**Hand-over after visit: integrated stepper motor with driver**

The customer builds feed and labelling modules for a large packaging-machine maker. Terms are reopened every year, so they want the separate drive cabinet and its wiring gone from each module. They need a stepper motor with its own mains-fed drive in one unit, 6,000 a year.

**Must fit**
- NEMA 34 face: pilot 73.02 mm by 2 mm, four M5 bolts on a 69.6 mm square, put in from behind the flange.
- Shaft 14 mm, 37 mm long, with a 5 mm DIN 6885 keyway, 25 mm long.
- Their ready-made cables, from above: 7/8-16 UN three-pin for mains, M23 19-pin for signals.
- Their controllers: 200 full steps a turn; step, direction and enable at 5 to 24 V.

**Must do**
- 3.5 N m holding torque and 2,000 rpm top speed, not both together.
- 220 N across the shaft, 20 mm from the flange, and 60 N along it either way. Bearing life 20,000 h.
- 95 to 264 V AC; 300 W input at 240 V, less on lower mains.
- Stop a load of 5 kg cm² from full speed every 3 s. Vertical axes have their own brakes.

**Room and surroundings**
- At most 195 mm behind the flange face, 100 mm wide, and 180 mm from the flange's lower edge to the top of the bare connectors.
- At most 4 kg; one fitter holds it while bolting.
- Shaft horizontal, still air up to 40 °C. Dust and occasional splashes reach everything behind the mounting plate; the shaft end faces the dry side.
- All touchable metal earthed.
- A fitter swaps a unit in 10 minutes.

We have our own winding, turning, milling, grinding, assembly and test. Our usual suppliers cover plastics, springs, castings, forgings, extrusions, stampings, sheet metal, rubber, circuit boards, plating, painting and heat treatment.

---

## What the shaft and the mains ask

- **Bearings.** Their centres lie 7 and 69 mm behind the flange face, 62 mm apart. The 220 N acts 27 mm before the front one, which carries 220 × 89/62 = 316 N. The rear one carries 220 × 27/62 = 96 N.
- **Speed.** With 50 rotor teeth, 2,000 rpm means 33.3 × 50 = 1,667 current cycles a second. That calls for a high bus voltage; rectified 240 V gives 340 V.
- **Power.** 300 W at 209 rad/s is 1.4 N m before losses. The 3.5 N m belongs to standstill and low speed.
- **Stopping.** Load and rotor (about 1.7 kg cm²) hold ½ × 0.00067 × 209.4² = 14.7 J.

## Where the drive goes

The bulky parts are two bus capacitors, 30 mm across and 35 high, and a power board of 59 × 127 mm.

| Layout | Size | Verdict |
|---|---|---|
| All behind the motor, inside the flange square | the 127 mm board fits only lengthwise, behind an 80 mm motor: 207 long | over 195 |
| All on top | boards end to end 81.5 + 127 = 208.5 long; stacked, a 59 mm heat sink on 145 makes 204 high | over 195 or 180 |
| Mains section on top, power and logic upright behind | 174 long, 160.5 high over connectors | chosen |

The chosen L shape puts the connectors on top and the fins at the rear, in free air. The motor takes the first 80 mm, a drive frame the next 33 and the heat sink the last 59, with foam joints between.

## Getting 3.5 N m from an 86 mm square

Two toothed packs, each 17 mm long, sit either side of an axially magnetised ring, half a tooth pitch apart. Eight stator poles stand 45° apart, which is 6.25 tooth pitches, so each pole is a quarter pitch on from the last. That gives 1.8° a step.

Holding torque needs 3.5 / 0.0259 = 135 N at the rotor's surface, or 24 kPa over the packs' 5,530 mm². I estimate 4 to 5 N m from the magnetic circuit; the first motors must prove it. Each phase has four coils of 1.2 ohm. At 1.5 A both phases lose 2 × 1.5² × 4.8 = 22 W.

## Holding a 0.1 mm air gap

The bells could centre on the stack's outside or in its bore. The outside is a stamped, painted edge. The bore is honed and is itself one side of the gap, so the bells' ribs enter it by 1.5 mm with 0.03 of play. The 220 N bends the shaft between its bearings by about 0.0015 mm (5.9 N m over 62 mm of 18 mm steel), little against 0.1. The register's play can add 0.015 at each bell; the bearings' fits and the runout of seats and rotor must be summed with it before release.

Both bearings are 6202. The front one rests on its pocket's floor. A wave washer behind the rear one pushes the rotor forward with 100 N, so a 60 N push leaves 40 N of seating force. A 60 N pull puts 160 N on the front bearing. Its equivalent load is 0.56 × 316 + 1.8 × 160 = 465 N. With a rating of 7.6 kN that gives about 4,400 million turns, or 36,000 h at 2,000 rpm.

The shaft is 15 mm in the front bearing. Bending there is 5,940 / 331 = 18 MPa. Tripled for the sharp shoulder, that is 54 MPa against a fatigue limit of about 240 for stainless 303.

Four M3 × 70 screws clamp bells and stack. At about 2 kN each, friction at 40 mm radius holds 8,000 × 0.15 × 0.04 = 48 N m against 3.5.

## Stopping energy and heat

Two 330 µF capacitors take ½ × 0.00066 × (400² − 340²) = 15 J. On 264 V mains the bus starts at 373 V and they take only 7 J, so a chopper switches 300 ohm across the bus at 400 V: 530 W for about 15 ms. One stop every 3 s averages 5 W; the resistors may give 10 W for good.

Eight upright fins, 39.5 mm deep and 146.5 high, and the sink's sides offer about 0.098 m². At 4.5 W/m²K and 35 K above the air they shed 15 W. I allow 6 W for the switches and 5 W for braking. Both groups lie over raised pedestals, with pads 0.8 mm thick when squeezed.

## Closing the drive without trapped leads

Leads soldered to the heat sink's boards would need slack that the closing sink could pinch. Instead, three floating panel plugs stay with the motor side, and the headers on the sink slide onto them. Two dowels reach 13 mm past the sink's front rim, while the power plugs enter their headers by 9 mm, so the dowels guide first.

Flat foam closes the frame's three joints, squeezed from 1.2 to 0.8 mm against metal or moulded stops. The mains housing is plastic: cast metal round the capacitors and solder cups would need insulating inside.

## Pieces and processes

| Piece | Material | Process and what it asks |
|---|---|---|
| Bells, drive frame, heat sink | aluminium A380 | die-cast; draft, even walls, 0.5 mm left on machined faces |
| Stator sheets (84), rotor sheets (68) | electrical steel M400-50A | one progressive die; the rotor sheet comes out of the stator's bore |
| Shaft | stainless steel 303 | turned, knurled, milled, ground |
| Coil formers | PA6-GF30 V0 | moulded |
| Slot liners, wedges, board liner | PET | die-cut |
| Cover, tray, plug carrier | PBT-GF30 V0 | moulded; a slide forms the housing's rear face |
| Tray seal | silicone | moulded |
| Gaskets | closed-cell foam | die-cut |
| Thermal pads | filled silicone | die-cut |
| Four boards | FR4 | etched, parts soldered on |

At 6,000 motors a year the die makes 504,000 stator sheets and 408,000 rotor sheets, which justifies it. Bearings, magnet, coil wire, connectors, capacitors, bleed resistor, warning labels and screws are bought.

## Leads and earth

Mains enters through the three-pin socket to the input board; three leads carry bus and filter earth to the power board. Four leads run from winding to drive, and ten from the signal socket to the logic board's optocouplers. The earth pin goes to a screwed lug in the frame and to the signal socket's shell. Bare seats and screws carry earth on to heat sink, bells and stack.

## Building and opening it

1. Press the rotor packs on the shaft with a dead magnet between them, grind the teeth, and press on the bearings. A live magnet would hold the grinding dust.
2. Close the motor, magnetise it, and test it at its own header.
3. Add frame, housing, earth lead and plug carrier.
4. Slide on the heat sink with both boards, and fit six screws.

For service the same six screws free the heat sink with the power and logic boards. The bus capacitors stay behind in the housing with up to ½ × 0.00066 × 400² = 53 J, which they would keep if left alone. So the input board has a bleed resistor of 100 kilohm across them. On 264 V mains it takes 373² / 100,000 = 1.4 W of its rated 3 W. It brings them from 400 to 60 V in 100,000 × 0.00066 × ln(400/60) = 125 s, or 158 s with the capacitors 20% and the resistor 5% above their nominal values. A yellow label on each side of the heat sink, between the side screws, asks for 5 minutes from unplugging the mains, and then for a measurement at the bus plug in case the resistor has failed. The first motors must confirm that wait.

## Check against the brief

| Target | Verdict |
|---|---|
| NEMA 34 face, shaft, keyway, both connectors | met: pilot 73.02 × 2, holes 5.5 on 69.6; shaft 14 × 37; keyway 5 × 25; 7/8-16 UN and M23 on top |
| 200 steps a turn | met: 50 teeth, two phases |
| 5 to 24 V signals | to be tested |
| 3.5 N m holding; 2,000 rpm | to be tested; 4 to 5 N m estimated. Back-EMF at 2,000 rpm is at least 3.5 / 2.12 × 209 = 345 V, over the 340 V bus: the torque left there must be worked out first, and may ask for fewer turns |
| 220 N across, 60 N along | met: 54 MPa at the shaft's notch against 240, 40 N of seating force left |
| 20,000 h | met by calculation: about 36,000 h; grease life to be tested |
| 95 to 264 V, 300 W at 240 V | to be tested |
| Stop 5 kg cm² every 3 s | met by calculation, also at 264 V: 5 W on average against the resistors' 10 |
| 195 × 100 × 180 mm | met: 174 × 89 × 160.5 |
| 4 kg | met on estimate: 3.5 kg |
| 40 °C air | to be tested, once the motor's heat into the frame is added to the sink's 11 W |
| Dust and splashes | to be tested |
| Metal earthed | to be tested; the shaft is earthed only through its bearings, and needs a brush if they don't conduct |
| 10-minute swap | to be tested |

Weak spots and open points:
- There is no encoder, so an overload loses steps unseen, and no brake. The buyer must say whether the modules notice lost steps.
- At the resistors' full 10 W the heat sink must shed 16 W against its 15, and the hot motor adds some through the frame. The fins must grow into the 21 mm still free behind them.
- A push above 100 N lifts the rotor off its seat.
- The joints between bells and stack are bare metal without gaskets. If splashes get in, they need a bead of sealant outside the earthing contact.
- The drive frame and heat sink block a long straight key to all four mounting bolts; they need a short angled key, worked in the 70 mm behind the flange. Whether the fitters can use one is still to be asked; if not, frame and sink need notches.

design.py (build123d, millimetres) builds the pieces and their assembly, and ends with product, the parts list, where each made piece names the folder of its shop programs. Its other words: bodies: what moves as one, the first standing still; joins: how the copies of a body hold; joints: a tree, each at 0 in the pose drawn; flexible: thin and springy; cables: drawn only; order: each copy with the way it comes from, and how far; show: about six seconds of the product at work; stands: false if it is held, hung or bolted down; mounted: what a wall, door or bench holds; in_place: wound, tied or threaded where it sits; yearly: how many are made in a year; spec: the ratings, loads, sizes and flows of such a product; drives: what moves each axis; tools: tool points with their payload. Part 1 of 3:

FILE: design.py
"""NEMA 34 hybrid stepper motor with its own mains-fed microstepping drive."""

import functools
import math

from build123d import *


UP = (Align.CENTER, Align.CENTER, Align.MIN)
DOWN = (Align.CENTER, Align.CENTER, Align.MAX)

# Castings, mouldings and fastenings
STOCK = 0.5  # left on cast faces that are machined
DRAFT_OUT = 1.5  # outer faces of the bells
DRAFT_IN = 2  # faces that shrink onto the die
CAST_WALL = 3
CAST_FILLET, ROOT_FILLET, PAD_FILLET = 1, 0.8, 0.6
LEAD_IN = 0.4  # chamfer on seats and spigots
PITCH = {3: 0.5, 4: 0.7}
CLEAR = {3: 3.4, 4: 4.5}
DOWEL_D, DOWEL_L, DOWEL_DEEP = 3, 20, 6  # ISO 2338; they guide the heat sink before its headers meet the plugs
DOWEL_PRESS, DOWEL_SLIP = 2.98, 3.05  # reamed holes in the piece that holds it and the piece that slides on
GASKET_T, GASKET_GAP = 1.2, 0.8  # closed-cell foam, free and squeezed; metal seats set the gap

# Motor face, NEMA 34
FLANGE_W, FLANGE_T, FLANGE_R = 86, 10, 5
AXIS_Z = FLANGE_W / 2
MOUNT_SQUARE, MOUNT_D, MOUNT_SINK = 69.6, 5.5, 6.3
PILOT_D, PILOT_H = 73.02, 2
DISH_D, DISH_FLOOR_D, DISH_DEEP = 55, 52, 1
SHAFT_HOLE_D = 17
TIE_AT = (-24.5, 38.3)  # one of four tie screws, seen from the rear
TIE_NOTCH_W, TIE_NOTCH_DEEP = 9, 2.7
TIE_SEAT_D, TIE_SEAT_DEEP = 6, 3  # bare under the heads, which earth the front bell
TIE_L = 70
SCOOP_R, SCOOP_EDGE_R = 6, 2.5  # room for the mounting bolts, about their holes

# Bells
FRONT_BELL_L, REAR_BELL_L = 20, 18
BELL_WALL, TIE_BOSS_D = 3.2, 8
FRONT_FLOOR, FRONT_WELL_D, FRONT_WELL = 6, 70, 2  # floors behind the flange and behind the pilot
HUB_D, RIB_W = 42, 5  # one rib under each pole
REGISTER_H, REGISTER_PLAY = 1.5, 0.03  # the ribs' tips enter the stator's bore
FRONT_HUB_TOP, REAR_HUB_TOP = FRONT_BELL_L + REGISTER_H, -REGISTER_H
RELIEF_D = 28  # clears the bearings' inner rings
PAD_D, SPIGOT_D, SPIGOT_H, SPIGOT_PLAY = 55, 30, 2.5, 0.04  # seat and pilot for the drive frame
FRAME_SCREW_R, FRAME_BOSS_D = 23, 7.6
FRAME_DOWEL_AT = (0, -FRAME_SCREW_R)
TIE_THREAD, FRAME_THREAD = 13, 8.5

# Bearings 6202, with their fittings
BEARING_BORE, BEARING_D, BEARING_W, INNER_RING_D = 15, 35, 11, 21.4
FRONT_BEARING_Y = 1.5
WAVE_D, WAVE_BORE, WAVE_T, WAVE_H = 34.6, 29, 0.5, 1.7  # 2.8 high when free; its 100 N keep the rotor seated against a push of 60 N
SHIM_D, SHIM_BORE, SHIM_T = 34.7, 28, 0.5
CORD, CORD_GROOVE_W, CORD_GROOVE_DEEP = 1.5, 2, 1.2  # all O-rings

# Stator
SHEET_T, STATOR_SHEETS = 0.5, 84  # the die stacks by measured height, to half a sheet, so the count may differ
LOCK_D, LOCK_H, STATOR_LOCK_R, ROTOR_LOCK_R = 2.5, 0.25, 33, 13.5  # interlocks: bare sheared pegs that join and earth the sheets
STACK_W, STACK_L = 85.5, SHEET_T * STATOR_SHEETS  # the seats for the bells are ground bright, to this length within 0.05
POLES, POLE_TEETH, ROTOR_TEETH = 8, 6, 50
TOOTH_PITCH = 360 / ROTOR_TEETH
BORE_D, AIR_GAP = 52, 0.1  # between the honed bore and the ground rotor
TOOTH_GAP_D, TOOTH_GAP_SUNK = 2, 0.25  # round gaps, which leave teeth of 0.4 pitches
POLE_W, YOKE_R, SHOE_R = 9, 37, 28.4
SLOT_MOUTH, SLOT_CORNER_R = 2.8, 1.8
SLOT_LINER_T, SLOT_LINER_PLAY = 0.25, 0.02  # one film lines each slot from end to end
FORMER_T, FORMER_R, FORMER_BORE, FORMER_DRAFT = 3, 38.5, 54.8, 0.5  # the formers keep the coils' ends 3 from the iron
SLOT_LINER_L = STACK_L + 2 * FORMER_T - 0.4
FORMER_RIM_W, FORMER_RIM_H = 1.2, 12
CHEEK_R, CHEEK_T, CHEEK_W, CHEEK_H = 29.05, 1.4, 7, 10.1  # keeps each coil out of the bore, and carries the link board
POST_W, POST_H = 2.7, 7.8  # the cheek's foot, which holds two terminal pins
TERMINAL_D, TERMINAL_HOLE, TERMINAL_SPAN, TERMINAL_L, TERMINAL_DEEP = 1, 0.99, 12, 7.5, 3.3  # the pins hold by their knurled feet
COIL_FROM, COIL_TO, COIL_PLAY = 30.5, 36.6, 0.35
COIL_SIDES, COIL_END = (6.1, 8.2), 6.8  # 100 turns of 0.5 fill 47 % with copper, and leave a lane of 3.1 for the needle
COIL_WIRE, WRAP_H = 0.5, 1.5
WEDGE_W, WEDGE_T = 8, 0.5
LINK_R, LINK_BORE, LINK_T, LINK_HOLE = 37, 55.6, 1, 1.3
LEAD_R, LEAD_ANGLE, LEAD_HOLE = 32.5, 292.5, 14.6  # where the winding's header passes the rear bell and the frame
LEAD_LIP_R, LEAD_GRIP = 10, 0.15  # the motor gasket closes round that header

# Rotor
ROTOR_D = BORE_D - 2 * AIR_GAP
PACK_SHEETS = 34
PACK_L = PACK_SHEETS * SHEET_T
ROTOR_HOLES, ROTOR_HOLE_D, ROTOR_HOLE_R = 5, 6, 16.5  # a quarter pitch off a tooth: back to back on the pins of the press, the packs stand half a pitch apart
MAGNET_D, MAGNET_BORE, MAGNET_T = 48, 18.2, 3
SHAFT_D, SHAFT_OUT, SHAFT_CHAMFER = 14, 37, 0.4
KEYWAY_W, KEYWAY_DEEP, KEYWAY_L = 5, 3, 25  # for a key DIN 6885, 5 x 5
SHAFT_TURN = 12  # from straight down, seen from the rear
CENTRE_D, CENTRE_PILOT_D, CENTRE_DEEP = 3.2, 1.6, 4
PACK_BORE, PACK_GRIP, BEARING_GRIP = 18, 0.06, 0.01  # the packs' seat is knurled
COLLAR_D, SHAFT_TAIL = 20, 0.5

# Places along the axis, behind the flange face
STACK_Y = FRONT_BELL_L
REAR_BELL_Y = STACK_Y + STACK_L
MOTOR_L = REAR_BELL_Y + REAR_BELL_L
PACK_Y = STACK_Y + (STACK_L - 2 * PACK_L - MAGNET_T) / 2
MAGNET_Y = PACK_Y + PACK_L
REAR_PACK_Y = MAGNET_Y + MAGNET_T
REAR_BEARING_Y = REAR_BELL_Y + 1.5
REAR_POCKET = REAR_BEARING_Y - REAR_BELL_Y + BEARING_W + 2 * SHIM_T + WAVE_H
REAR_CORD = REAR_BEARING_Y - REAR_BELL_Y + BEARING_W / 2
SHAFT_END_Y = REAR_BEARING_Y + BEARING_W + SHAFT_TAIL
FRAME_Y = MOTOR_L + GASKET_GAP
LENGTH = 174

# Housing: cover and tray, about the foot of the block's front face
BLOCK_Y, TRAY_Z = 70, 86.5
BLOCK_W, BLOCK_L, BLOCK_R, BLOCK_DROP, BLOCK_DRAFT = 88.5, 38.2, 5, 2.5, 0.6
HOUSING_H, SEAM_H, COVER_WALL = 58.5, 8, 2.5
NOSE_L, NOSE_W, NOSE_FLARE, NOSE_DRAFT = 56, 68.5, 2.5, 1
NOSE_BOW_R, NOSE_CORNER_R, NOSE_TOP_R, NOSE_ROOT_R = 70, 18, 8, 1.2
CROWN_CUT = 0.02  # the nose's rounds run out into the flat top
TRAY_PROUD, TRAY_R = 0.7, 5.5
NOTCH_W = NOSE_W + 2 * TRAY_PROUD + 0.4
TRAY_FOOT_W, TRAY_FOOT_AT = 40, -44
TRAY_WALL, TRAY_PLAY = 2.5, 0.2
SKIRT_T, SKIRT_END, BLOCK_WALL = 1.2, 1, 3.5  # the block's wall steps back at the seam, where it presses on the tray's seal
GROOVE_AT, GROOVE_W, GROOVE_DEEP, GROOVE_LIP = 1.3, 2, 1, 0.8  # in the tray's rim, under the cover's wall
SEAL_W, SEAL_H = 1.3, 1.25  # squeezed by a fifth
TRAY_INSET = GROOVE_AT + GROOVE_W / 2 + GROOVE_LIP
PILLARS = [(-23, -35), (23, -35), (-34.5, 10), (34.5, 10)]  # their screws draw the tray up against the cover
PILLAR_D, PILLAR_H, PILLAR_FLOOR, PILLAR_CUP, PILLAR_DRAFT, WELL_D = 8.6, 43, 2, 1.2, 0.6, 6.2
LEAD_WINDOW_AT, LEAD_WINDOW_W, LEAD_WINDOW_H = (12, 33), 18, 20  # way for the signal and earth leads through the rear wall
HOUSING_SCREW_X, HOUSING_SCREW_H, HOUSING_SCREW_L = 28.5, (3.8, 53), 13
SCREW_BOSS_D, PILOT_HOLE, TAPPING_CLEAR, SCREW_BOSS_L = 6.4, 2.3, 3.2, 10  # a box spanner of 30 passes the bosses
PEG_AT, PEG_D, PEG_L, PEG_HOLE = (16, 16), 3.9, 3.5, 4.1  # two pegs locate the housing on the frame
HOUSING_GASKET_H, HOUSING_GASKET_OPEN = (8.5, 57), (12, 48.3)  # heights of its outline and its opening
MAINS_AT, SIGNAL_AT = (0, -31.5), (13.6, 17)
BLANK_AT = (-SIGNAL_AT[0], SIGNAL_AT[1])
SOCKET_THREAD, SOCKET_HOLE, MAINS_TAIL, SIGNAL_TAIL, SOCKET_CUP = 18, 18.3, 8, 9.5, 3  # M18 x 1
NUT_AF, NUT_T = 22, 2.5
SOCKET_FLATS = 16  # keep the signal socket from turning
SIGNAL_PAD_D, SIGNAL_WALL = 28, 3.5  # the roof is thicker where a plug levers on it
TAG_D, TAG_T, TAG_TAIL_W, TAG_EYE, TAG_EYE_D = 24, 0.5, 5, 15.5, 2  # earths its shell, clamped between two brass nuts
MAINS_AF, MAINS_FLANGE_T, MAINS_PLAY = 25.4, 2.5, 0.4
MAINS_D, MAINS_NECK_D, MAINS_H, MAINS_PITCH, MAINS_BORE = 22.2, 20, 9.5, 25.4 / 16, 15.5  # 7/8-16 UN
MAINS_PIN_D, MAINS_PIN_R = 2.4, 4.3
SIGNAL_D, SIGNAL_NECK_D, SIGNAL_H, SIGNAL_BORE = 23, 21.8, 15.5, 20  # M23 x 1
SIGNAL_THREAD_FROM, SIGNAL_RIDGES = 8.5, 5
SIGNAL_INSERT_D, SIGNAL_PIN_D, SIGNAL_RINGS = 14, 1, ((0, 1), (3, 6), (6, 12))  # 19 pins
SIGNAL_WIRED = (0, 1, 2, 4, 5, 7, 8, 12, 13, 14)  # the other pins are spare
BLANK_D, BLANK_H = 22.5, 0.6
TOP_Z = TRAY_Z + HOUSING_H
PLATE_Y = BLOCK_Y + BLOCK_L + GASKET_GAP

# Drive frame and heat sink, about the axis
PLATE_T, FRAME_DRAFT = 5.2, 1
FRAME_L = PLATE_Y + PLATE_T - FRAME_Y
SHOULDER_W, SHOULDER_H, SHOULDER_R, NECK_W = 89, 66, 5, 59
SINK_W, SINK_H, SINK_EDGE_R, SINK_R, SINK_DRAFT = 70, 146.5, 1.5, 2.5, 0.7
WINDOW_W, WINDOW_FROM, WINDOW_TO = 44, 64, 91.5
SINK_Y = PLATE_Y + PLATE_T + GASKET_GAP
SINK_L, SINK_BASE_L = LENGTH - SINK_Y, 19.5
FINS, FIN_PITCH, FIN_TIP, FIN_DRAFT = 8, 9.45, 2.3, 1.3
SINK_FLOOR, SINK_EAR_T = 16, 6
SINK_SCREW_AT, SINK_DOWEL_X = (38.2, 26.5), 39.5
TOP_SCREW_AT = (2 * FIN_PITCH, 97)  # between two fins
SINK_BOSS_D, SINK_LUG_D, BOARD_BOSS_D, SCALLOP_D = 7.5, 8.5, 7, 6.4
LAND_D, LAND_HOLE, GASKET_WEB = 5.6, 6, 3.1  # each screw clamps a land that stands through the gasket
SINK_THREAD, BOARD_THREAD = 7, 5.5
BOSS_CORE_D, BOSS_CORE_L = 4.2, 20  # hollows the frame's corners from the front
EARTH_AT, EARTH_BOSS_D, EARTH_BOSS_H, EARTH_THREAD, EARTH_TURN = (-31, -6), 8.5, 12, 8, -45
CARRIER_SCREW_AT, CARRIER_BOSS_H = (29.5, 13.5), 19  # the carrier holds the motor and signal plugs for the closing heat sink
CARRIER_W, CARRIER_FROM, CARRIER_TO, CARRIER_T = 68, 4, 28.5, 2
CARRIER_RIB_T, CARRIER_RIB_H, FORK_FROM, FORK_TO, FORK_HORN = 1.4, 4, 33.5, 38.5, 3  # its fork keeps the leads off the joint
PEDESTAL_W, PEDESTAL_H, PEDESTAL_AT, PEDESTAL_TOP = 53, 29, 61, 13  # lies behind the eight switches
BRAKE_W, BRAKE_H, BRAKE_AT = 13, 22, (20, -8)  # a second pedestal lies behind the braking resistors
PAD_T, PAD_GAP, PAD_OVER, LINER_T = 1, 0.8, 3, 0.5
WARNING_L, WARNING_H, WARNING_T, WARNING_AT = 40, 25, 0.2, 33  # a label on each side of the heat sink, behind its ears

# Boards. The input board lies in the tray; the other two stand behind the motor, x to the right and y up from the axis
BOARD_T, BOARD_R, BOARD_HOLE = 1.6, 2, 3.2
INPUT_H, INPUT_NOSE_W, INPUT_NOSE_L, INPUT_NOSE_R = 9.5, 56, 48, 12
INPUT_W, INPUT_FROM, INPUT_TO, INPUT_NOTCH = 76, 16, 33.5, 10.6
INPUT_SCREWS = [(0, -43.5), (-33.5, 21), (33.5, 21)]
INPUT_POSTS = [(-25.5, -7), (25.5, -7)]
CAPACITOR_D, CAPACITOR_H, CAPACITOR_SPAN, CAPACITOR_HOLE = 30, 35, 10, 2
CAPACITORS = [((-14, 4), 0), ((14, -10), -90)]  # place and turn
LIMITER_D, LIMITER_T, LIMITER_LIFT, LIMITER_SPAN, LIMITER_HOLE, LIMITER_AT = 15, 6, 3, 7.5, 1, (27, 28.5)
BLEEDER_D, BLEEDER_L, BLEEDER_LIFT, BLEEDER_SPAN, BLEEDER_HOLE, BLEEDER_AT = 5.2, 16.7, 3, 25, 1, (-8, 26)  # drains the bus capacitors
MAINS_HEADER_AT, BUS_OUT_AT = (-11.5, -42.5), (-10.5, -17)
POWER_W, POWER_FROM, POWER_TO = 59, -37, 90
BOARD_SCREW_X, STANDOFF_ROWS, POWER_SCREW_ROW = 2.5 * FIN_PITCH, (-32.5, 11), 84
MOTOR_HEADER_AT, BUS_IN_AT, STACK_HEADER_AT = (-13, 20.5), (-10, 84), (1.27, -33)
LOGIC_TO, SIGNAL_HEADER_AT = 15.5, (7, 11)
STANDOFF_L, STANDOFF_STUD, STANDOFF_AF = 12, 6, 5.5
POWER_Y = SINK_Y + PEDESTAL_TOP - PAD_GAP
LOGIC_Y = POWER_Y - BOARD_T - STANDOFF_L
# Headers and plugs: pitch, rows, width, height, wall, pin, hole in the board, length of the tails, height of the plug's grip, wire
POWER_SERIES = dict(pitch=5.08, rows=1, width=8.6, high=12, wall=1, pin=1, hole=1.4, tail=3.2, grip=8, wire=2)
WINDING_SERIES = dict(pitch=4.2, rows=2, width=9.4, high=12.8, wall=0.5, pin=1, hole=LINK_HOLE, tail=2, grip=5, wire=1.5)
SIGNAL_SERIES = dict(pitch=2, rows=1, width=4.5, high=6, wall=0.5, pin=0.5, hole=0.75, tail=3.2, grip=2.5, wire=1)
EAR_T, EAR_W, EAR_BARB, PLUG_FLANGE, PLUG_FLOAT, PLUG_END = 0.7, 3, 1.25, 1.3, 0.5, 2.5  # a panel plug snaps into its seat and floats there
EAR_GAP = 1.2  # room for an ear to bend
PLUG_LEAD, HEADER_FLARE = 0.6, 0.6  # lead-ins: a panel plug's taper, and the share of its header's wall that is flared
PIN_TAIL = 3.2
STACK_WAYS, STACK_PITCH, STACK_PIN, STACK_HOLE = 8, 2.54, 0.64, 1  # two rows
STACK_PIN_OUT, STACK_SOCKET_H = 6, 8.5
WIRE_BEND = 3.3  # a bend's radius in diameters of its wire
LUG_D, LUG_HOLE, LUG_T, LUG_NECK, LUG_L, LUG_BARREL = 8, 4.3, 0.75, 6.2, 14, 3.5
LOCK_WASHER_D, LOCK_WASHER_BORE, LOCK_WASHER_T = 7.6, 4.1, 0.9  # DIN 127


def polar(radius, angle):
    return radius * math.cos(math.radians(angle)), radius * math.sin(math.radians(angle))


def both_sides(x, y):
    return [(-x, y), (x, y)]


def four_corners(x, y):
    return both_sides(x, -y) + both_sides(x, y)


MOUNT_HOLES = four_corners(MOUNT_SQUARE / 2, MOUNT_SQUARE / 2)
TIE_HOLES = [tuple(Vector(*TIE_AT).rotate(Axis.Z, 90 * k))[:2] for k in range(4)]
FRAME_SCREWS = [polar(FRAME_SCREW_R, 45 + 90 * k) for k in range(4)]
LEAD_AT = polar(LEAD_R, LEAD_ANGLE)
TERMINALS = [[tuple(Vector(CHEEK_R, side * TERMINAL_SPAN / 2).rotate(Axis.Z, 360 / POLES * k))[:2] for side in (-1, 1)] for k in range(POLES)]
STATOR_GAPS = [polar(BORE_D / 2 + TOOTH_GAP_SUNK, 360 / POLES * k + TOOTH_PITCH * (n - POLE_TEETH / 2)) for k in range(POLES) for n in range(1, POLE_TEETH)]
STATOR_LOCKS = [polar(STATOR_LOCK_R, 360 / POLES * k) for k in range(POLES)]
ROTOR_GAP_ANGLES = [90 + TOOTH_PITCH * (k + 0.25) for k in range(ROTOR_TEETH)]
ROTOR_GAPS = [polar(ROTOR_D / 2 - TOOTH_GAP_SUNK, angle) for angle in ROTOR_GAP_ANGLES]
ROTOR_PINS = [polar(ROTOR_HOLE_R, 90 + 360 / ROTOR_HOLES * k) for k in range(ROTOR_HOLES)]
ROTOR_LOCKS = [polar(ROTOR_LOCK_R, 360 / ROTOR_HOLES * k - 90) for k in range(ROTOR_HOLES)]
PEG_HOLES, CARRIER_SCREWS = both_sides(PEG_AT[0], TRAY_Z + PEG_AT[1] - AXIS_Z), both_sides(*CARRIER_SCREW_AT)
PEDESTALS = [((0, PEDESTAL_AT), PEDESTAL_W, PEDESTAL_H), (BRAKE_AT, BRAKE_W, BRAKE_H)]
HOUSING_SCREWS = [at for h in HOUSING_SCREW_H for at in both_sides(HOUSING_SCREW_X, TRAY_Z + h - AXIS_Z)]
SINK_SCREWS, TOP_SCREWS, SINK_DOWELS = four_corners(*SINK_SCREW_AT), both_sides(*TOP_SCREW_AT), both_sides(SINK_DOWEL_X, 0)
STANDOFFS = [at for row in STANDOFF_ROWS for at in both_sides(BOARD_SCREW_X, row)]
POWER_SCREWS = both_sides(BOARD_SCREW_X, POWER_SCREW_ROW)
LIMITER_LEADS = [(LIMITER_AT[0] + x, LIMITER_AT[1]) for x in (-LIMITER_SPAN / 2, LIMITER_SPAN / 2)]
BLEEDER_LEADS = [(BLEEDER_AT[0] + x, BLEEDER_AT[1]) for x in (-BLEEDER_SPAN / 2, BLEEDER_SPAN / 2)]
STACK_PINS = [((n - (STACK_WAYS - 1) / 2) * STACK_PITCH, side * STACK_PITCH / 2) for n in range(STACK_WAYS) for side in (-1, 1)]


def ways_at(series, ways, at=(0, 0), turn=0):
    """The contacts of a header that stands at a place on its board."""
    rows, pitch = series["rows"], series["pitch"]
    grid = [Vector(n - (ways / rows - 1) / 2, row - (rows - 1) / 2) * pitch for row in range(rows) for n in range(ways // rows)]
    return [tuple(Vector(*at) + spot.rotate(Axis.Z, turn))[:2] for spot in grid]


def header_length(series, ways):
    return ways / series["rows"] * series["pitch"] + 2 * series["wall"]


LEAD_PADS = ways_at(WINDING_SERIES, 4, LEAD_AT, LEAD_ANGLE)


def sharp_corners(sketch):
    """The vertices at which two edges of a sketch's builder meet at an angle."""
    ends = [(e.position_at(t), e.tangent_at(t)) for e in sketch.edges() for t in (0, 1)]
    ways = lambda v: [way for at, way in ends if (at - Vector(v)).length < 1e-4]
    return [v for v in sketch.vertices() if abs(ways(v)[0].dot(ways(v)[1])) < 0.99]


def drafted(outline, start, end, angle):
    """A prism from z = start to z = end whose sides lean in by the angle."""
    with BuildPart() as prism:
        with BuildSketch(Plane.XY.offset(start)):
            add(outline)
        extrude(amount=end - start)
        draft(prism.faces().filter_by(lambda f: abs(f.normal_at().Z) < 0.5), Plane((0, 0, start), z_dir=(0, 0, end - start)), angle)
    return prism.part


def cored(outline, mouth, floor, angle, radius=CAST_FILLET):
    """The room of a pocket, with draft and a rounded floor."""
    with BuildPart() as room:
        add(drafted(outline, mouth, floor, angle))
        fillet(room.faces().sort_by(Axis.Z)[-1 if floor > mouth else 0].edges(), radius)
    return room.part


def boss(d, tip, foot, angle=DRAFT_IN):
    """A round boss or core pin, d across at its tip and wider toward its foot."""
    return turned([(0, tip), (d / 2, tip), (d / 2 + abs(foot - tip) * math.tan(math.radians(angle)), foot), (0, foot)])


def turned(profile):
    """A body of revolution about z, from points (radius, z)."""
    with BuildPart() as body:
        with BuildSketch(Plane.XZ):
            with BuildLine():
                Polyline(*profile, close=True)
            make_face()
        revolve(axis=Axis.Z)
    return body.part


def drill_depth(m, thread):
    return thread + 3 * PITCH[m]


def tapped(m, face, thread):
    """A blind tapped hole from z = face; the thread's sign gives its way."""
    way, core = math.copysign(1, thread), (m - PITCH[m]) / 2
    end = face + way * drill_depth(m, abs(thread))
    return turned([(0, face), (m / 2, face), (m / 2, face + thread), (core, face + thread), (core, end), (0, end)])


# ---------------------------------------------------------------- motor


def motor_outline(width, inset=0):
    """The square of bells and stack, scooped at the corners for the mounting bolts."""
    half, scoop = width / 2 - inset, SCOOP_R + inset
    with BuildSketch() as outline:
        Rectangle(2 * half, 2 * half)
        with Locations(*four_corners(MOUNT_SQUARE / 2 + 20, MOUNT_SQUARE / 2 + 20)):
            RectangleRounded(2 * (20 + scoop), 2 * (20 + scoop), scoop, mode=Mode.SUBTRACT)
        if not inset:
            fillet(outline.vertices().filter_by(lambda v: max(abs(v.X), abs(v.Y)) > half - 0.01), SCOOP_EDGE_R)
    return outline.sketch


def bell_room_outline():
    """Inside of both bells, with a boss for each tie screw."""
    with BuildSketch() as room:
        add(motor_outline(FLANGE_W, BELL_WALL))
        with Locations(*TIE_HOLES):
            Circle(TIE_BOSS_D / 2, mode=Mode.SUBTRACT)
        fillet(sharp_corners(room), SCOOP_EDGE_R)
    return room.sketch


def ribbed_hub(tip, foot, bosses=False):
    """A bell's hub with eight ribs, whose tips are turned to centre the stator."""
    lean = abs(foot - tip) * math.tan(math.radians(DRAFT_IN))
    with BuildSketch() as root:
        Circle(HUB_D / 2 + lean)
        with PolarLocations(0, POLES // 2, angular_range=180):
            RectangleRounded(BORE_D + 2 * (STOCK + lean), RIB_W + 2 * lean, CAST_FILLET + lean)
        if bosses:  # the diagonal ribs take the frame's screws
            with PolarLocations(0, 2, 45, 180):
                RectangleRounded(BORE_D + 2 * (STOCK + lean) + 0.6, FRAME_BOSS_D + 2 * lean, FRAME_BOSS_D / 3 + lean)
        fillet(sharp_corners(root), CAST_FILLET)
    return drafted(root.sketch, foot, tip, DRAFT_IN)


def root_edges(casting, floor):
    """The edges in which hubs, pads and bosses stand on a casting's floor."""
    face = casting.faces().filter_by(lambda f: abs(f.center().Z - floor) < 0.01 and f.inner_wires())[0]
    return [edge for rim in face.inner_wires() for edge in rim.edges()]


def cored_round(d, mouth, floor, angle=DRAFT_IN):
    with BuildSketch() as outline:
        Circle(d / 2)
    return cored(outline.sketch, mouth, floor, angle)


def register_cut(face, way):
    """What is turned off a bell's open end: the joint face and the register."""
    r, tip = (BORE_D - REGISTER_PLAY) / 2, face + way * REGISTER_H
    return turned([(r, face), (FLANGE_W, face), (FLANGE_W, tip + way), (r - LEAD_IN, tip + way), (r - LEAD_IN, tip), (r, tip - way * LEAD_IN)])


@functools.cache
def front_bell_casting():
    top = FRONT_BELL_L + STOCK
    with BuildSketch() as square:
        RectangleRounded(FLANGE_W, FLANGE_W, FLANGE_R)
    with BuildSketch() as notch:
        with Locations((TIE_AT[0], TIE_AT[1] + TIE_NOTCH_W)):
            SlotCenterToCenter(2 * TIE_NOTCH_W, TIE_NOTCH_W + 0.2, rotation=90)
    with BuildPart() as bell:
        add(drafted(square.sketch, FLANGE_T, -STOCK, DRAFT_OUT))
        add(drafted(motor_outline(FLANGE_W), FLANGE_T, top, DRAFT_OUT))
        add(boss(PILOT_D + 2 * STOCK, -PILOT_H, 0))
        with Locations((0, 0, -PILOT_H)):
            Cone(DISH_D / 2, DISH_FLOOR_D / 2, DISH_DEEP, align=UP, mode=Mode.SUBTRACT)
        with PolarLocations(0, 4):
            add(drafted(notch.sketch, -STOCK, TIE_NOTCH_DEEP, 2 * DRAFT_IN), mode=Mode.SUBTRACT)
        add(cored(bell_room_outline(), top, FRONT_FLOOR, DRAFT_IN), mode=Mode.SUBTRACT)
        add(cored_round(FRONT_WELL_D, FRONT_FLOOR, FRONT_WELL, 2 * DRAFT_IN), mode=Mode.SUBTRACT)
        add(ribbed_hub(FRONT_HUB_TOP, FRONT_WELL))
        fillet(root_edges(bell, FRONT_WELL), ROOT_FILLET)
        with Locations(*MOUNT_HOLES):
            add(boss(MOUNT_D - 3 * STOCK, FLANGE_T, -STOCK), mode=Mode.SUBTRACT)
        add(cored_round(BEARING_D - 2 * STOCK, FRONT_HUB_TOP, FRONT_BEARING_Y + STOCK), mode=Mode.SUBTRACT)
        add(boss(RELIEF_D, FRONT_BEARING_Y - STOCK, FRONT_WELL, 10), mode=Mode.SUBTRACT)
        add(boss(SHAFT_HOLE_D - 2 * STOCK, DISH_DEEP - PILOT_H, FRONT_WELL, 5), mode=Mode.SUBTRACT)
    return bell.part


def make_front_bell():
    pilot, seat = PILOT_D / 2, BEARING_D / 2
    with BuildPart() as bell:
        add(front_bell_casting())
        add(turned([(pilot, 0), (FLANGE_W, 0), (FLANGE_W, -PILOT_H), (pilot - LEAD_IN / 2, -PILOT_H), (pilot, LEAD_IN / 2 - PILOT_H)]), mode=Mode.SUBTRACT)  # flange face and pilot
        add(register_cut(FRONT_BELL_L, 1), mode=Mode.SUBTRACT)
        add(turned([(0, FRONT_BEARING_Y), (seat, FRONT_BEARING_Y), (seat, FRONT_HUB_TOP - LEAD_IN), (seat + LEAD_IN, FRONT_HUB_TOP), (0, FRONT_HUB_TOP)]), mode=Mode.SUBTRACT)  # bearing seat, H7
        Hole(SHAFT_HOLE_D / 2)
        with Locations(*TIE_HOLES):
            Hole(CLEAR[3] / 2)
            Cylinder(TIE_SEAT_D / 2, TIE_SEAT_DEEP, align=UP, mode=Mode.SUBTRACT)
        with Locations(*MOUNT_HOLES):
            Hole(MOUNT_D / 2)
            Cone(MOUNT_SINK / 2, MOUNT_D / 2, (MOUNT_SINK - MOUNT_D) / 2, align=UP, mode=Mode.SUBTRACT)
    return bell.part


def pad_outline(grow=0):
    """The rear bell's seat for the frame, notched for the gasket round the winding's header."""
    with BuildSketch() as pad:
        Circle(PAD_D / 2 + grow)
        with Locations(LEAD_AT):
            Circle(LEAD_LIP_R + STOCK - grow, mode=Mode.SUBTRACT)
        fillet(sharp_corners(pad), 2 * CAST_FILLET + grow)
    return pad.sketch


@functools.cache
def rear_bell_casting():
    floor, seat = REAR_BELL_L - CAST_WALL, REAR_BELL_L + GASKET_GAP
    with BuildPart() as bell:
        add(drafted(motor_outline(FLANGE_W), -STOCK, REAR_BELL_L, DRAFT_OUT))
        add(drafted(pad_outline(), REAR_BELL_L, seat + STOCK, 5))
        fillet(root_edges(bell, REAR_BELL_L), PAD_FILLET)
        add(boss(SPIGOT_D + 2 * STOCK, seat + SPIGOT_H, seat))
        add(cored(bell_room_outline(), -STOCK, floor, DRAFT_IN), mode=Mode.SUBTRACT)
        add(ribbed_hub(REAR_HUB_TOP, floor, bosses=True))
        fillet(root_edges(bell, floor), ROOT_FILLET)
        add(cored_round(BEARING_D - 2 * STOCK, REAR_HUB_TOP, REAR_POCKET - STOCK), mode=Mode.SUBTRACT)
        add(boss(RELIEF_D - 4, REAR_BELL_L, REAR_POCKET - STOCK, 10), mode=Mode.SUBTRACT)
    return bell.part


def make_rear_bell():
    seat, spigot, pocket = REAR_BELL_L + GASKET_GAP, (SPIGOT_D - SPIGOT_PLAY) / 2, BEARING_D / 2
    with BuildPart() as bell:
        add(rear_bell_casting())
        add(register_cut(0, -1), mode=Mode.SUBTRACT)
        add(turned([(spigot, seat), (PAD_D, seat), (PAD_D, seat + SPIGOT_H), (spigot - LEAD_IN, seat + SPIGOT_H), (spigot, seat + SPIGOT_H - LEAD_IN)]), mode=Mode.SUBTRACT)  # seat and spigot
        add(turned([(0, REAR_POCKET), (pocket, REAR_POCKET), (pocket, REAR_HUB_TOP + LEAD_IN), (pocket + LEAD_IN, REAR_HUB_TOP), (0, REAR_HUB_TOP)]), mode=Mode.SUBTRACT)  # bearing seat, H7
        with Locations((0, 0, REAR_CORD)):
            Cylinder(pocket + CORD_GROOVE_DEEP, CORD_GROOVE_W, mode=Mode.SUBTRACT)
        with Locations(*TIE_HOLES):
            add(tapped(3, 0, TIE_THREAD), mode=Mode.SUBTRACT)
        with Locations(*FRAME_SCREWS):
            add(tapped(4, seat, -FRAME_THREAD), mode=Mode.SUBTRACT)
        with Locations((*FRAME_DOWEL_AT, seat)):
            Cylinder(DOWEL_PRESS / 2, DOWEL_DEEP + 1, align=DOWN, mode=Mode.SUBTRACT)
        with Locations(LEAD_AT):
            Hole(LEAD_HOLE / 2)
    return bell.part


def slot_corners(inset=0):
    """The five corners of the winding slot that lies along +x, between two poles."""
    half = math.radians(180 / POLES)
    side, back, shoe = POLE_W / 2 + inset, YOKE_R - inset, SHOE_R + inset
    near = (shoe, (shoe * math.sin(half) - side) / math.cos(half))
    far = (back * math.cos(half) + side * math.sin(half), back * math.sin(half) - side * math.cos(half))
    return [(near[0], -near[1]), (far[0], -far[1]), (back / math.cos(half), 0), far, near]


def slot_outline(inset=0):
    with BuildSketch() as slot:
        Polygon(*slot_corners(inset), align=None)
        fillet(slot.vertices(), SLOT_CORNER_R - inset)
    return slot.sketch


def interlocked(outline, places):
    """A sheet with half-sheared interlocks: pegs above, and pits below for the pegs of the next sheet."""
    with BuildPart() as sheet:
        extrude(outline, amount=SHEET_T)
        with Locations(*[(x, y, SHEET_T) for x, y in places]):
            Cylinder(LOCK_D / 2, LOCK_H, align=UP)
        with Locations(*places):
            Cylinder(LOCK_D / 2, LOCK_H, align=UP, mode=Mode.SUBTRACT)
    return sheet.part


def make_stator_lamination():
    with BuildSketch() as sheet:
        add(motor_outline(STACK_W))
        Circle(BORE_D / 2, mode=Mode.SUBTRACT)
        with PolarLocations(0, POLES, 180 / POLES):
            add(slot_outline(), mode=Mode.SUBTRACT)
        with PolarLocations(SHOE_R - 1, POLES, 180 / POLES):
            Rectangle(4, SLOT_MOUTH, mode=Mode.SUBTRACT)
        with Locations(*STATOR_GAPS):
            Circle(TOOTH_GAP_D / 2, mode=Mode.SUBTRACT)
        with Locations(*TIE_HOLES):
            Circle(CLEAR[3] / 2, mode=Mode.SUBTRACT)
    return interlocked(sheet.sketch, STATOR_LOCKS)


def make_rotor_lamination():
    with BuildSketch() as sheet:
        Circle(ROTOR_D / 2)
        Circle(PACK_BORE / 2, mode=Mode.SUBTRACT)
        with Locations(*ROTOR_GAPS):
            Circle(TOOTH_GAP_D / 2, mode=Mode.SUBTRACT)
        with Locations(*ROTOR_PINS):
            Circle(ROTOR_HOLE_D / 2, mode=Mode.SUBTRACT)
    return interlocked(sheet.sketch, ROTOR_LOCKS)


def octagon(across):
    with BuildSketch() as outline:
        RegularPolygon(across, POLES, major_radius=False, rotation=180 / POLES)
        fillet(outline.vertices(), across - YOKE_R + SLOT_CORNER_R + 1)
    return outline.sketch


def make_slot_liner():
    """Lines the slot along +x, and stands out into the former at each end."""
    with BuildPart() as liner:
        with BuildSketch():
            add(slot_outline(SLOT_LINER_PLAY))
            add(slot_outline(SLOT_LINER_PLAY + SLOT_LINER_T), mode=Mode.SUBTRACT)
            with Locations((SHOE_R, 0)):
                Rectangle(4, SLOT_MOUTH, mode=Mode.SUBTRACT)
        extrude(amount=SLOT_LINER_L / 2, both=True)
    return liner.part


def former_window(grow=0):
    """The opening in a former for one slot's liner, with its mouth."""
    lean = FORMER_T * math.tan(math.radians(FORMER_DRAFT)) + grow
    with BuildSketch() as window:
        add(slot_outline(-lean))
        with Locations((SHOE_R, 0)):
            Rectangle(4, SLOT_MOUTH + 2 * lean)
    return drafted(window.sketch, 0, FORMER_T, FORMER_DRAFT)


def make_coil_former():
    with BuildSketch() as cheek:
        with Locations((CHEEK_R, 0)):
            RectangleRounded(CHEEK_T, CHEEK_W, 0.4)
    with BuildSketch() as post:
        with Locations((CHEEK_R, 0)):
            SlotCenterToCenter(TERMINAL_SPAN, POST_W, rotation=90)
    with BuildPart() as former:
        add(drafted(octagon(FORMER_R), 0, FORMER_RIM_H, FORMER_DRAFT))
        add(drafted(octagon(FORMER_R - FORMER_RIM_W), FORMER_RIM_H, FORMER_T, FORMER_DRAFT), mode=Mode.SUBTRACT)
        add(boss(FORMER_BORE, 0, FORMER_T, FORMER_DRAFT), mode=Mode.SUBTRACT)
        with PolarLocations(0, POLES, 180 / POLES):
            add(former_window(), mode=Mode.SUBTRACT)
        with PolarLocations(0, POLES):  # the posts overhang the windows, and keep the liners in
            add(drafted(post.sketch, FORMER_T, POST_H, FORMER_DRAFT))
            add(drafted(cheek.sketch, POST_H, CHEEK_H, FORMER_DRAFT))
        with Locations(*[(x, y, POST_H) for pair in TERMINALS for x, y in pair]):
            Cylinder(TERMINAL_HOLE / 2, TERMINAL_DEEP, align=DOWN, mode=Mode.SUBTRACT)
        with Locations(*STATOR_LOCKS):
            Cylinder(LOCK_D / 2 + 0.1, 2 * LOCK_H, align=UP, mode=Mode.SUBTRACT)  # room for the last sheet's pegs
    return former.part


def make_terminal_pin():
    with BuildPart() as pin:
        Cylinder(TERMINAL_D / 2, TERMINAL_L, align=UP)
        chamfer(pin.edges().filter_by(GeomType.CIRCLE), TERMINAL_D / 4)
    return pin.part


def make_coil():
    """On the pole along +x; each end of the wire is wrapped round a terminal pin. Its turns are one body"""
    wide, long, corner = POLE_W + 2 * COIL_PLAY, STACK_L + 2 * FORMER_T, SLOT_CORNER_R - COIL_PLAY
    wrap = STACK_L / 2 + POST_H + COIL_WIRE / 2
    with BuildPart() as coil:
        for x, side in zip((COIL_FROM, COIL_TO), COIL_SIDES):
            with BuildSketch(Plane.YZ.offset(x)):
                RectangleRounded(wide + 2 * side, long + 2 * COIL_END, COIL_SIDES[0])
        loft(ruled=True)
        with BuildSketch() as pole:
            Polygon((0, 0), (0, wide / 2), (COIL_TO - corner, wide / 2), (COIL_TO, wide / 2 + corner), (COIL_TO, 0), align=None)
            mirror(about=Plane.XZ)
        extrude(amount=long / 2, both=True, mode=Mode.SUBTRACT)
        with BuildSketch(Plane.XY.offset(wrap)):
            with Locations(*TERMINALS[0]):
                Circle(TERMINAL_D / 2 + COIL_WIRE)
                Rectangle(COIL_FROM - CHEEK_R + COIL_WIRE, COIL_WIRE, align=(Align.MIN, Align.CENTER))
                Circle(TERMINAL_D / 2, mode=Mode.SUBTRACT)
        extrude(amount=WRAP_H)
    return coil.part


def make_slot_wedge():
    with BuildPart() as wedge:
        with BuildSketch():
            RectangleRounded(SLOT_LINER_L, WEDGE_W, 1.5)
        extrude(amount=WEDGE_T)
    return wedge.part


def make_link_board():
    with BuildPart() as board:
        with BuildSketch():
            add(octagon(LINK_R))
            Circle(LINK_BORE / 2, mode=Mode.SUBTRACT)
            with Locations(*[at for pair in TERMINALS for at in pair], *LEAD_PADS):
                Circle(LINK_HOLE / 2, mode=Mode.SUBTRACT)
        extrude(amount=LINK_T)
    return board.part


def shaft_profile():
    """Radius and z from the tip to the tail; z = 0 lies in the flange face."""
    out, seat, collar, pack = SHAFT_D / 2, (BEARING_BORE + BEARING_GRIP) / 2, COLLAR_D / 2, (PACK_BORE + PACK_GRIP) / 2
    start, shoulder = FRONT_BEARING_Y - SHAFT_TAIL, FRONT_BEARING_Y + BEARING_W
    return [(out - SHAFT_CHAMFER, -SHAFT_OUT), (out, SHAFT_CHAMFER - SHAFT_OUT), (out, start - (seat - out)), (seat, start), (seat, shoulder),
            (collar - LEAD_IN, shoulder), (collar, shoulder + LEAD_IN), (collar, PACK_Y), (pack, PACK_Y), (pack, REAR_BEARING_Y - LEAD_IN),
            (pack - LEAD_IN, REAR_BEARING_Y), (seat, REAR_BEARING_Y), (seat, SHAFT_END_Y - LEAD_IN), (seat - LEAD_IN, SHAFT_END_Y)]


def make_shaft():
    cone = (CENTRE_D - CENTRE_PILOT_D) / 2 / math.tan(math.radians(30))
    with BuildPart() as shaft:
        add(turned([(0, -SHAFT_OUT), *shaft_profile(), (0, SHAFT_END_Y)]))
        for end, way in ((-SHAFT_OUT, 1), (SHAFT_END_Y, -1)):  # centres, DIN 332 A
            add(turned([(0, end), (CENTRE_D / 2, end), (CENTRE_PILOT_D / 2, end + way * cone), (CENTRE_PILOT_D / 2, end + way * CENTRE_DEEP), (0, end + way * CENTRE_DEEP)]), mode=Mode.SUBTRACT)
        with BuildSketch(Plane.XZ.offset(SHAFT_D / 2 - KEYWAY_DEEP)):
            with Locations((0, -SHAFT_OUT)):
                SlotOverall(2 * KEYWAY_L, KEYWAY_W, rotation=90)
        extrude(amount=KEYWAY_DEEP, mode=Mode.SUBTRACT)
    return shaft.part


def ring(d, bore, high, edge=0):
    with BuildPart() as body:
        Cylinder(d / 2, high, align=UP)
        if edge:
            chamfer(body.edges().filter_by(GeomType.CIRCLE), edge)
        Hole(bore / 2)
    return body.part


def make_magnet():
    return ring(MAGNET_D, MAGNET_BORE, MAGNET_T, 0.3)


def make_bearing_inner_ring():
    return ring(INNER_RING_D, BEARING_BORE, BEARING_W)


def make_bearing_outer_ring():
    with BuildPart() as outer:
        add(ring(BEARING_D, INNER_RING_D + 0.2, BEARING_W, 0.3))
        with Locations((0, 0, 0), (0, 0, BEARING_W)):
            Cylinder(WAVE_BORE / 2 + 0.5, 0.6, mode=Mode.SUBTRACT)  # the shields lie back
    return outer.part


def make_wave_washer():
    wave = (WAVE_H - WAVE_T) / 2
    rims = [Edge.make_spline([(*polar(d / 2, a), wave + wave * math.cos(math.radians(3 * a))) for a in range(0, 360, 10)], periodic=True) for d in (WAVE_BORE, WAVE_D)]
    with BuildPart() as washer:
        extrude(Face.make_surface_from_curves(*rims), amount=WAVE_T, dir=(0, 0, 1))
    return washer.part


def make_shim():
    return ring(SHIM_D, SHIM_BORE, SHIM_T)


def make_o_ring(bore):
    with BuildPart() as o_ring:
        Torus((bore + CORD) / 2, CORD / 2)
    return o_ring.part


# ---------------------------------------------------------------- drive frame and heat sink


def frame_outline(inset=0):
    """The frame's tub: shoulders behind the motor, and a neck that rises under the housing."""
    with BuildSketch() as outline:
        RectangleRounded(SHOULDER_W - 2 * inset, SHOULDER_H - 2 * inset, SHOULDER_R - inset)
        Rectangle(NECK_W - 2 * inset, AXIS_Z - inset, align=(Align.CENTER, Align.MIN))
        Rectangle(SINK_W - 2 * inset, AXIS_Z - inset, align=(Align.CENTER, Align.MAX))
        corners = lambda y, reach: outline.vertices().filter_by(lambda v: abs(v.Y - y) < 0.01 and abs(v.X) < reach)
        fillet(corners(SHOULDER_H / 2 - inset, NECK_W / 2 + 1), SCOOP_R - 1 + inset / 2)
        fillet(corners(inset - SHOULDER_H / 2, SINK_W / 2 + 0.01), 2 + inset)
        fillet(corners(AXIS_Z - inset, SINK_W) + corners(inset - AXIS_Z, SINK_W), SINK_R if inset else SINK_EDGE_R)
    return outline.sketch


def sink_outline(inset=0, ears=False):
    with BuildSketch() as outline:
        with Locations((0, SINK_H / 2 - AXIS_Z)):
            RectangleRounded(SINK_W - 2 * inset, SINK_H - 2 * inset, SINK_R if inset else SINK_EDGE_R)
        if ears:
            RectangleRounded(SHOULDER_W, SHOULDER_H, SHOULDER_R)
            fillet(outline.vertices().filter_by(lambda v: abs(abs(v.X) - SINK_W / 2) + abs(abs(v.Y) - SHOULDER_H / 2) < 0.01), 2)
    return outline.sketch


def frame_room_outline():
    with BuildSketch() as room:
        add(frame_outline(CAST_WALL))
        with Locations(*[(x + math.copysign(5, x), y + math.copysign(5, y)) for x, y in SINK_SCREWS]):
            RectangleRounded(SINK_BOSS_D + 9, SINK_BOSS_D + 9, SINK_BOSS_D / 2 - 0.5, mode=Mode.SUBTRACT)
        with Locations(*[(x + math.copysign(5, x), y) for x, y in SINK_DOWELS]):
            SlotCenterToCenter(10, 2 * DOWEL_D, mode=Mode.SUBTRACT)
        fillet(sharp_corners(room), 1.9 * CAST_FILLET)
    return room.sketch


def frame_window():
    """The opening in the frame's upright plate."""
    with BuildSketch() as window:
        with Locations((0, (WINDOW_FROM + WINDOW_TO) / 2)):
            RectangleRounded(WINDOW_W, WINDOW_TO - WINDOW_FROM, SINK_R)
    return drafted(window.sketch, FRAME_L + STOCK, FRAME_L - PLATE_T, DRAFT_IN)


@functools.cache
def drive_frame_casting():
    rear = FRAME_L + STOCK
    with BuildPart() as frame:
        add(drafted(frame_outline(), rear, -STOCK, FRAME_DRAFT))
        add(drafted(plate_outline(), rear, FRAME_L - PLATE_T, FRAME_DRAFT))
        add(cored(frame_room_outline(), rear, CAST_WALL, DRAFT_OUT), mode=Mode.SUBTRACT)
        add(frame_window(), mode=Mode.SUBTRACT)
        with Locations(EARTH_AT):
            add(boss(EARTH_BOSS_D, EARTH_BOSS_H + STOCK, CAST_WALL))
        with Locations(*CARRIER_SCREWS):
            add(boss(BOARD_BOSS_D, CARRIER_BOSS_H + STOCK, CAST_WALL))
        fillet(root_edges(frame, CAST_WALL), ROOT_FILLET)
        with Locations(*SINK_SCREWS):
            add(boss(BOSS_CORE_D, BOSS_CORE_L, -STOCK, DRAFT_OUT), mode=Mode.SUBTRACT)
        add(boss(SPIGOT_D - 2.4 * STOCK, -STOCK, CAST_WALL, 5), mode=Mode.SUBTRACT)
        with Locations(LEAD_AT):
            add(boss(LEAD_HOLE, -STOCK, CAST_WALL, 5), mode=Mode.SUBTRACT)
    return frame.part


def plate_outline():
    with BuildSketch() as plate:
        add(sink_outline())
        with Locations((0, SINK_SCREW_AT[1])):
            Rectangle(2 * SINK_W, SINK_H, align=(Align.CENTER, Align.MAX), mode=Mode.SUBTRACT)
    return plate.sketch


def make_drive_frame():
    with BuildPart() as frame:
        add(drive_frame_casting())
        split(bisect_by=Plane.XY)  # both faces are milled
        split(bisect_by=Plane.XY.offset(FRAME_L), keep=Keep.BOTTOM)
        Cylinder(SPIGOT_D / 2, 2 * CAST_WALL, mode=Mode.SUBTRACT)
        Cone(SPIGOT_D / 2 + LEAD_IN, SPIGOT_D / 2, LEAD_IN, align=UP, mode=Mode.SUBTRACT)
        with Locations(*FRAME_SCREWS):
            Hole(CLEAR[4] / 2)
        with Locations(FRAME_DOWEL_AT):
            Hole(DOWEL_SLIP / 2)
        with Locations(*HOUSING_SCREWS):
            Hole(CLEAR[3] / 2)
        with Locations(*PEG_HOLES):
            Hole(PEG_HOLE / 2)
        with Locations(*TOP_SCREWS):
            Hole(3 / 2)
        with Locations(*[(x, y, CARRIER_BOSS_H) for x, y in CARRIER_SCREWS]):
            Cylinder(BOARD_BOSS_D / 2 + 1, STOCK, align=UP, mode=Mode.SUBTRACT)
            add(tapped(3, 0, -BOARD_THREAD), mode=Mode.SUBTRACT)
        with Locations(*SINK_SCREWS):
            add(tapped(3, FRAME_L, -SINK_THREAD), mode=Mode.SUBTRACT)
        with Locations(*[(x, y, FRAME_L) for x, y in SINK_DOWELS]):
            Cylinder(DOWEL_PRESS / 2, DOWEL_DEEP + 1, align=DOWN, mode=Mode.SUBTRACT)
        with Locations((*EARTH_AT, EARTH_BOSS_H)):
            Cylinder(EARTH_BOSS_D / 2 + 1, STOCK, align=UP, mode=Mode.SUBTRACT)  # bright seat for the earth lug
            add(tapped(4, 0, -EARTH_THREAD), mode=Mode.SUBTRACT)
    return frame.part


def plug_seat(series, ways, at):
    """The opening into which a panel plug snaps."""
    with BuildSketch() as seat:
        with Locations(at):
            Rectangle(header_length(series, ways) + 2 * (EAR_GAP + EAR_T + PLUG_FLOAT), series["width"] + 2 * PLUG_FLOAT)
    return seat.sketch

def make_plug_carrier():
    """Seen from the rear, like the frame."""
    middle, high, fork_x = (CARRIER_FROM + CARRIER_TO) / 2, CARRIER_TO - CARRIER_FROM, -LEAD_WINDOW_AT[0]
    with BuildSketch() as plate:
        with Locations((0, middle)):
            Rectangle(CARRIER_W, high)
        with Locations((fork_x, FORK_TO)):
            Rectangle(LEAD_WINDOW_W + 2 * FORK_HORN, FORK_TO - middle, align=(Align.CENTER, Align.MAX))
            Rectangle(LEAD_WINDOW_W, FORK_TO - FORK_FROM, align=(Align.CENTER, Align.MAX), mode=Mode.SUBTRACT)
        fillet(plate.vertices(), FORK_HORN / 3)
        with Locations(*CARRIER_SCREWS):
            Circle(CLEAR[3] / 2, mode=Mode.SUBTRACT)
        for series, ways, (x, y) in ((POWER_SERIES, 4, MOTOR_HEADER_AT), (SIGNAL_SERIES, 10, SIGNAL_HEADER_AT)):
            add(plug_seat(series, ways, (-x, y)), mode=Mode.SUBTRACT)
    with BuildSketch() as rib:
        SlotOverall(CARRIER_W - 2 * CARRIER_T, CARRIER_RIB_T)
    with BuildPart() as carrier:
        add(drafted(plate.sketch, 0, CARRIER_T, NOSE_DRAFT))
        with Locations((0, CARRIER_FROM + CARRIER_T / 2), (0, CARRIER_TO - CARRIER_T / 2)):
            add(drafted(rib.sketch, CARRIER_T, CARRIER_T + CARRIER_RIB_H, NOSE_DRAFT))
    return carrier.part


def sink_room_outline(lug_d):
    """The heat sink's tub inside, with a lug for each upper screw."""
    with BuildSketch() as room:
        add(sink_outline(CAST_WALL))
        with Locations(*[(x, y + 5) for x, y in TOP_SCREWS]):
            SlotCenterToCenter(10, lug_d, rotation=90, mode=Mode.SUBTRACT)
        fillet(sharp_corners(room), 1.6 * CAST_FILLET)
    return room.sketch


def pedestal_outline(at, wide, high, grow=0):
    with BuildSketch() as outline:
        with Locations(at):
            RectangleRounded(wide + 2 * grow, high + 2 * grow, SINK_R + grow)
    return outline.sketch


@functools.cache
def heat_sink_casting():
    gap = FIN_PITCH - FIN_TIP
    root = gap - 2 * (SINK_L - SINK_BASE_L) * math.tan(math.radians(FIN_DRAFT))
    with BuildSketch() as ears:
        add(sink_outline(ears=True))
    with BuildPart() as sink:
        add(drafted(sink_outline(), -STOCK, SINK_L, SINK_DRAFT))
        add(drafted(ears.sketch, -STOCK, SINK_EAR_T, SINK_DRAFT))
        with BuildSketch(Plane.XZ) as gaps:
            with GridLocations(FIN_PITCH, 1, FINS - 1, 1):
                Polygon((-root / 2, SINK_BASE_L), (root / 2, SINK_BASE_L), (gap / 2, SINK_L), (-gap / 2, SINK_L), align=None)
            fillet(gaps.vertices().group_by(Axis.Y)[0], CAST_FILLET)
        extrude(amount=SINK_H, both=True, mode=Mode.SUBTRACT)
        with Locations(*TOP_SCREWS):
            add(boss(SCALLOP_D, SINK_BASE_L, SINK_L, FIN_DRAFT), mode=Mode.SUBTRACT)  # room for head and key
        add(cored(sink_room_outline(SINK_LUG_D), -STOCK, SINK_FLOOR, DRAFT_IN, ROOT_FILLET), mode=Mode.SUBTRACT)
        for pedestal in PEDESTALS:
            add(drafted(pedestal_outline(*pedestal), SINK_FLOOR, PEDESTAL_TOP - STOCK, 5))
        fillet(root_edges(sink, SINK_FLOOR), ROOT_FILLET)
        with Locations(*STANDOFFS, *POWER_SCREWS):
            add(boss(BOARD_BOSS_D, PEDESTAL_TOP - PAD_GAP - STOCK, SINK_FLOOR, 2 * DRAFT_IN))
        with Locations(*SINK_SCREWS, *TOP_SCREWS):
            add(boss(LAND_D + 2 * STOCK, -GASKET_GAP - STOCK, -STOCK, 5))
    return sink.part


def make_heat_sink():
    seat = PEDESTAL_TOP - PAD_GAP
    with BuildPart() as sink:
        add(heat_sink_casting())
        split(bisect_by=Plane.XY)  # rim, lands, pedestals and bosses are milled
        for at, wide, high in PEDESTALS:
            with Locations((*at, PEDESTAL_TOP)):
                Box(wide + 1, high + 1, STOCK, align=DOWN, mode=Mode.SUBTRACT)
        with Locations(*[(x, y, seat) for x, y in STANDOFFS + POWER_SCREWS]):
            Cylinder(BOARD_BOSS_D / 2 + 1, STOCK, align=DOWN, mode=Mode.SUBTRACT)
            add(tapped(3, 0, BOARD_THREAD), mode=Mode.SUBTRACT)
        with Locations(*SINK_SCREWS, *TOP_SCREWS):
            Cylinder(LAND_D / 2, GASKET_GAP, align=DOWN)
            Hole(CLEAR[3] / 2)
        with Locations(*SINK_DOWELS):
            Hole(DOWEL_SLIP / 2)
    return sink.part


def motor_gasket_outline():
    with BuildSketch() as outline:
        add(frame_outline(0.6))
        add(pad_outline(STOCK), mode=Mode.SUBTRACT)
        with Locations(LEAD_AT):
            Rectangle(header_length(WINDING_SERIES, 4) - 2 * LEAD_GRIP, WINDING_SERIES["width"] - 2 * LEAD_GRIP, LEAD_ANGLE, mode=Mode.SUBTRACT)
    return outline.sketch


def housing_gasket_outline():
    """Round the frame's window; y is the height above the tray's foot."""
    opening = WINDOW_W + 0.6
    with BuildSketch() as outline:
        for wide, (low, top), mode in ((opening + 2 * GASKET_WEB, HOUSING_GASKET_H, Mode.ADD), (opening, HOUSING_GASKET_OPEN, Mode.SUBTRACT)):
            with Locations((0, (low + top) / 2)):
                RectangleRounded(wide, top - low, SINK_R, mode=mode)
    return outline.sketch


def sink_gasket_outline():
    with BuildSketch() as outline:
        add(sink_outline(ears=True))
        add(sink_room_outline(LAND_HOLE + 2 * GASKET_WEB), mode=Mode.SUBTRACT)
        with Locations(*SINK_SCREWS, *TOP_SCREWS):
            Circle(LAND_HOLE / 2, mode=Mode.SUBTRACT)
        with Locations(*SINK_DOWELS):
            Circle(CLEAR[3] / 2, mode=Mode.SUBTRACT)
    return outline.sketch


def thermal_pad_outline(wide, high):
    with BuildSketch() as outline:
        RectangleRounded(wide + 2 * PAD_OVER, high + 2 * PAD_OVER, 1)
    return outline.sketch


def liner_outline():
    with BuildSketch() as outline:
        with Locations((0, (POWER_FROM + POWER_TO) / 2)):
            RectangleRounded(POWER_W + 2.2, POWER_TO - POWER_FROM + 2.2, BOARD_R)
        for pedestal in PEDESTALS:
            add(pedestal_outline(*pedestal, ROOT_FILLET), mode=Mode.SUBTRACT)
        with Locations(*STANDOFFS, *POWER_SCREWS):
            Circle(BOARD_BOSS_D / 2 + 0.4, mode=Mode.SUBTRACT)
    return outline.sketch


def flat_piece(outline, thickness):
    with BuildPart() as piece:
        extrude(outline, amount=thickness)
    return piece.part


def make_motor_gasket():
    return flat_piece(motor_gasket_outline(), GASKET_T)


def make_sink_gasket():
    return flat_piece(sink_gasket_outline(), GASKET_T)


def make_housing_gasket():
    return flat_piece(housing_gasket_outline(), GASKET_T)


def make_thermal_pad():
    return flat_piece(thermal_pad_outline(PEDESTAL_W, PEDESTAL_H), PAD_T)


def make_resistor_pad():
    return flat_piece(thermal_pad_outline(BRAKE_W, BRAKE_H), PAD_T)


def make_liner():
    return flat_piece(liner_outline(), LINER_T)


def make_warning_label():
    with BuildPart() as label:
        with BuildSketch():
            RectangleRounded(WARNING_L, WARNING_H, 2)
        extrude(amount=WARNING_T)
    return label.part


# ---------------------------------------------------------------- housing


def nose_plan(grow, rear):
    """The nose at the seam, from its bowed front back to y = rear."""
    side = lambda y: NOSE_W / 2 + grow + y * math.tan(math.radians(NOSE_FLARE))
    front = -NOSE_L - 5
    with BuildSketch() as plan:
        Polygon((-side(front), front), (side(front), front), (side(rear), rear), (-side(rear), rear), align=None)
        with Locations((0, NOSE_BOW_R - NOSE_L)):
            Circle(NOSE_BOW_R + grow, mode=Mode.INTERSECT)
        fillet(plan.vertices().filter_by(lambda v: v.Y < -NOSE_L / 2), NOSE_CORNER_R + grow)
    return plan.sketch


def nose_body(grow, start, end, radius, rear):
    """The nose between two heights, drafted and rounded toward the second."""
    with BuildPart() as nose:
        add(drafted(nose_plan(grow, rear + 2), start, end, NOSE_DRAFT))
        crown = nose.faces().sort_by(Axis.Z)[-1 if end > start else 0]
        fillet(crown.edges().sort_by(Axis.Y)[:-1], radius)
        split(bisect_by=Plane.XZ.offset(-rear))
    return nose.part


def block_plan(inset, rear):
    with BuildSketch() as plan:
        with Locations((0, inset)):
            Rectangle(BLOCK_W - 2 * inset, rear - inset, align=(Align.CENTER, Align.MIN))
    return plan.sketch


def block_room():
    with BuildPart() as room:
        add(drafted(block_plan(BLOCK_WALL, BLOCK_L - BLOCK_WALL), SEAM_H, HOUSING_H - COVER_WALL, BLOCK_DRAFT))
        fillet(room.faces().sort_by(Axis.Z)[-1].edges().filter_by(Axis.Y), BLOCK_R - COVER_WALL)
    return room.part


def seam_plan(inset):
    """A line round the seam, at that distance inside the nose's outside; in the block it keeps the same distance from the inside of the wall."""
    block = inset + BLOCK_WALL - COVER_WALL
    with BuildSketch() as plan:
        add(nose_plan(-inset, BLOCK_L / 2))
        add(block_plan(block, BLOCK_L - block))
        fillet(sharp_corners(plan), GROOVE_W / 2)
    return plan.sketch


def seam_band(wide):
    with BuildSketch() as band:
        add(seam_plan(GROOVE_AT - wide / 2))
        add(seam_plan(GROOVE_AT + wide / 2), mode=Mode.SUBTRACT)
    return band.sketch


def make_tray_seal():
    with BuildPart() as seal:
        extrude(seam_band(SEAL_W), amount=SEAL_H)
        fillet(seal.faces().sort_by(Axis.Z)[-1].edges(), SEAL_W / 3)  # a rounded crest gives with less force
    return seal.part
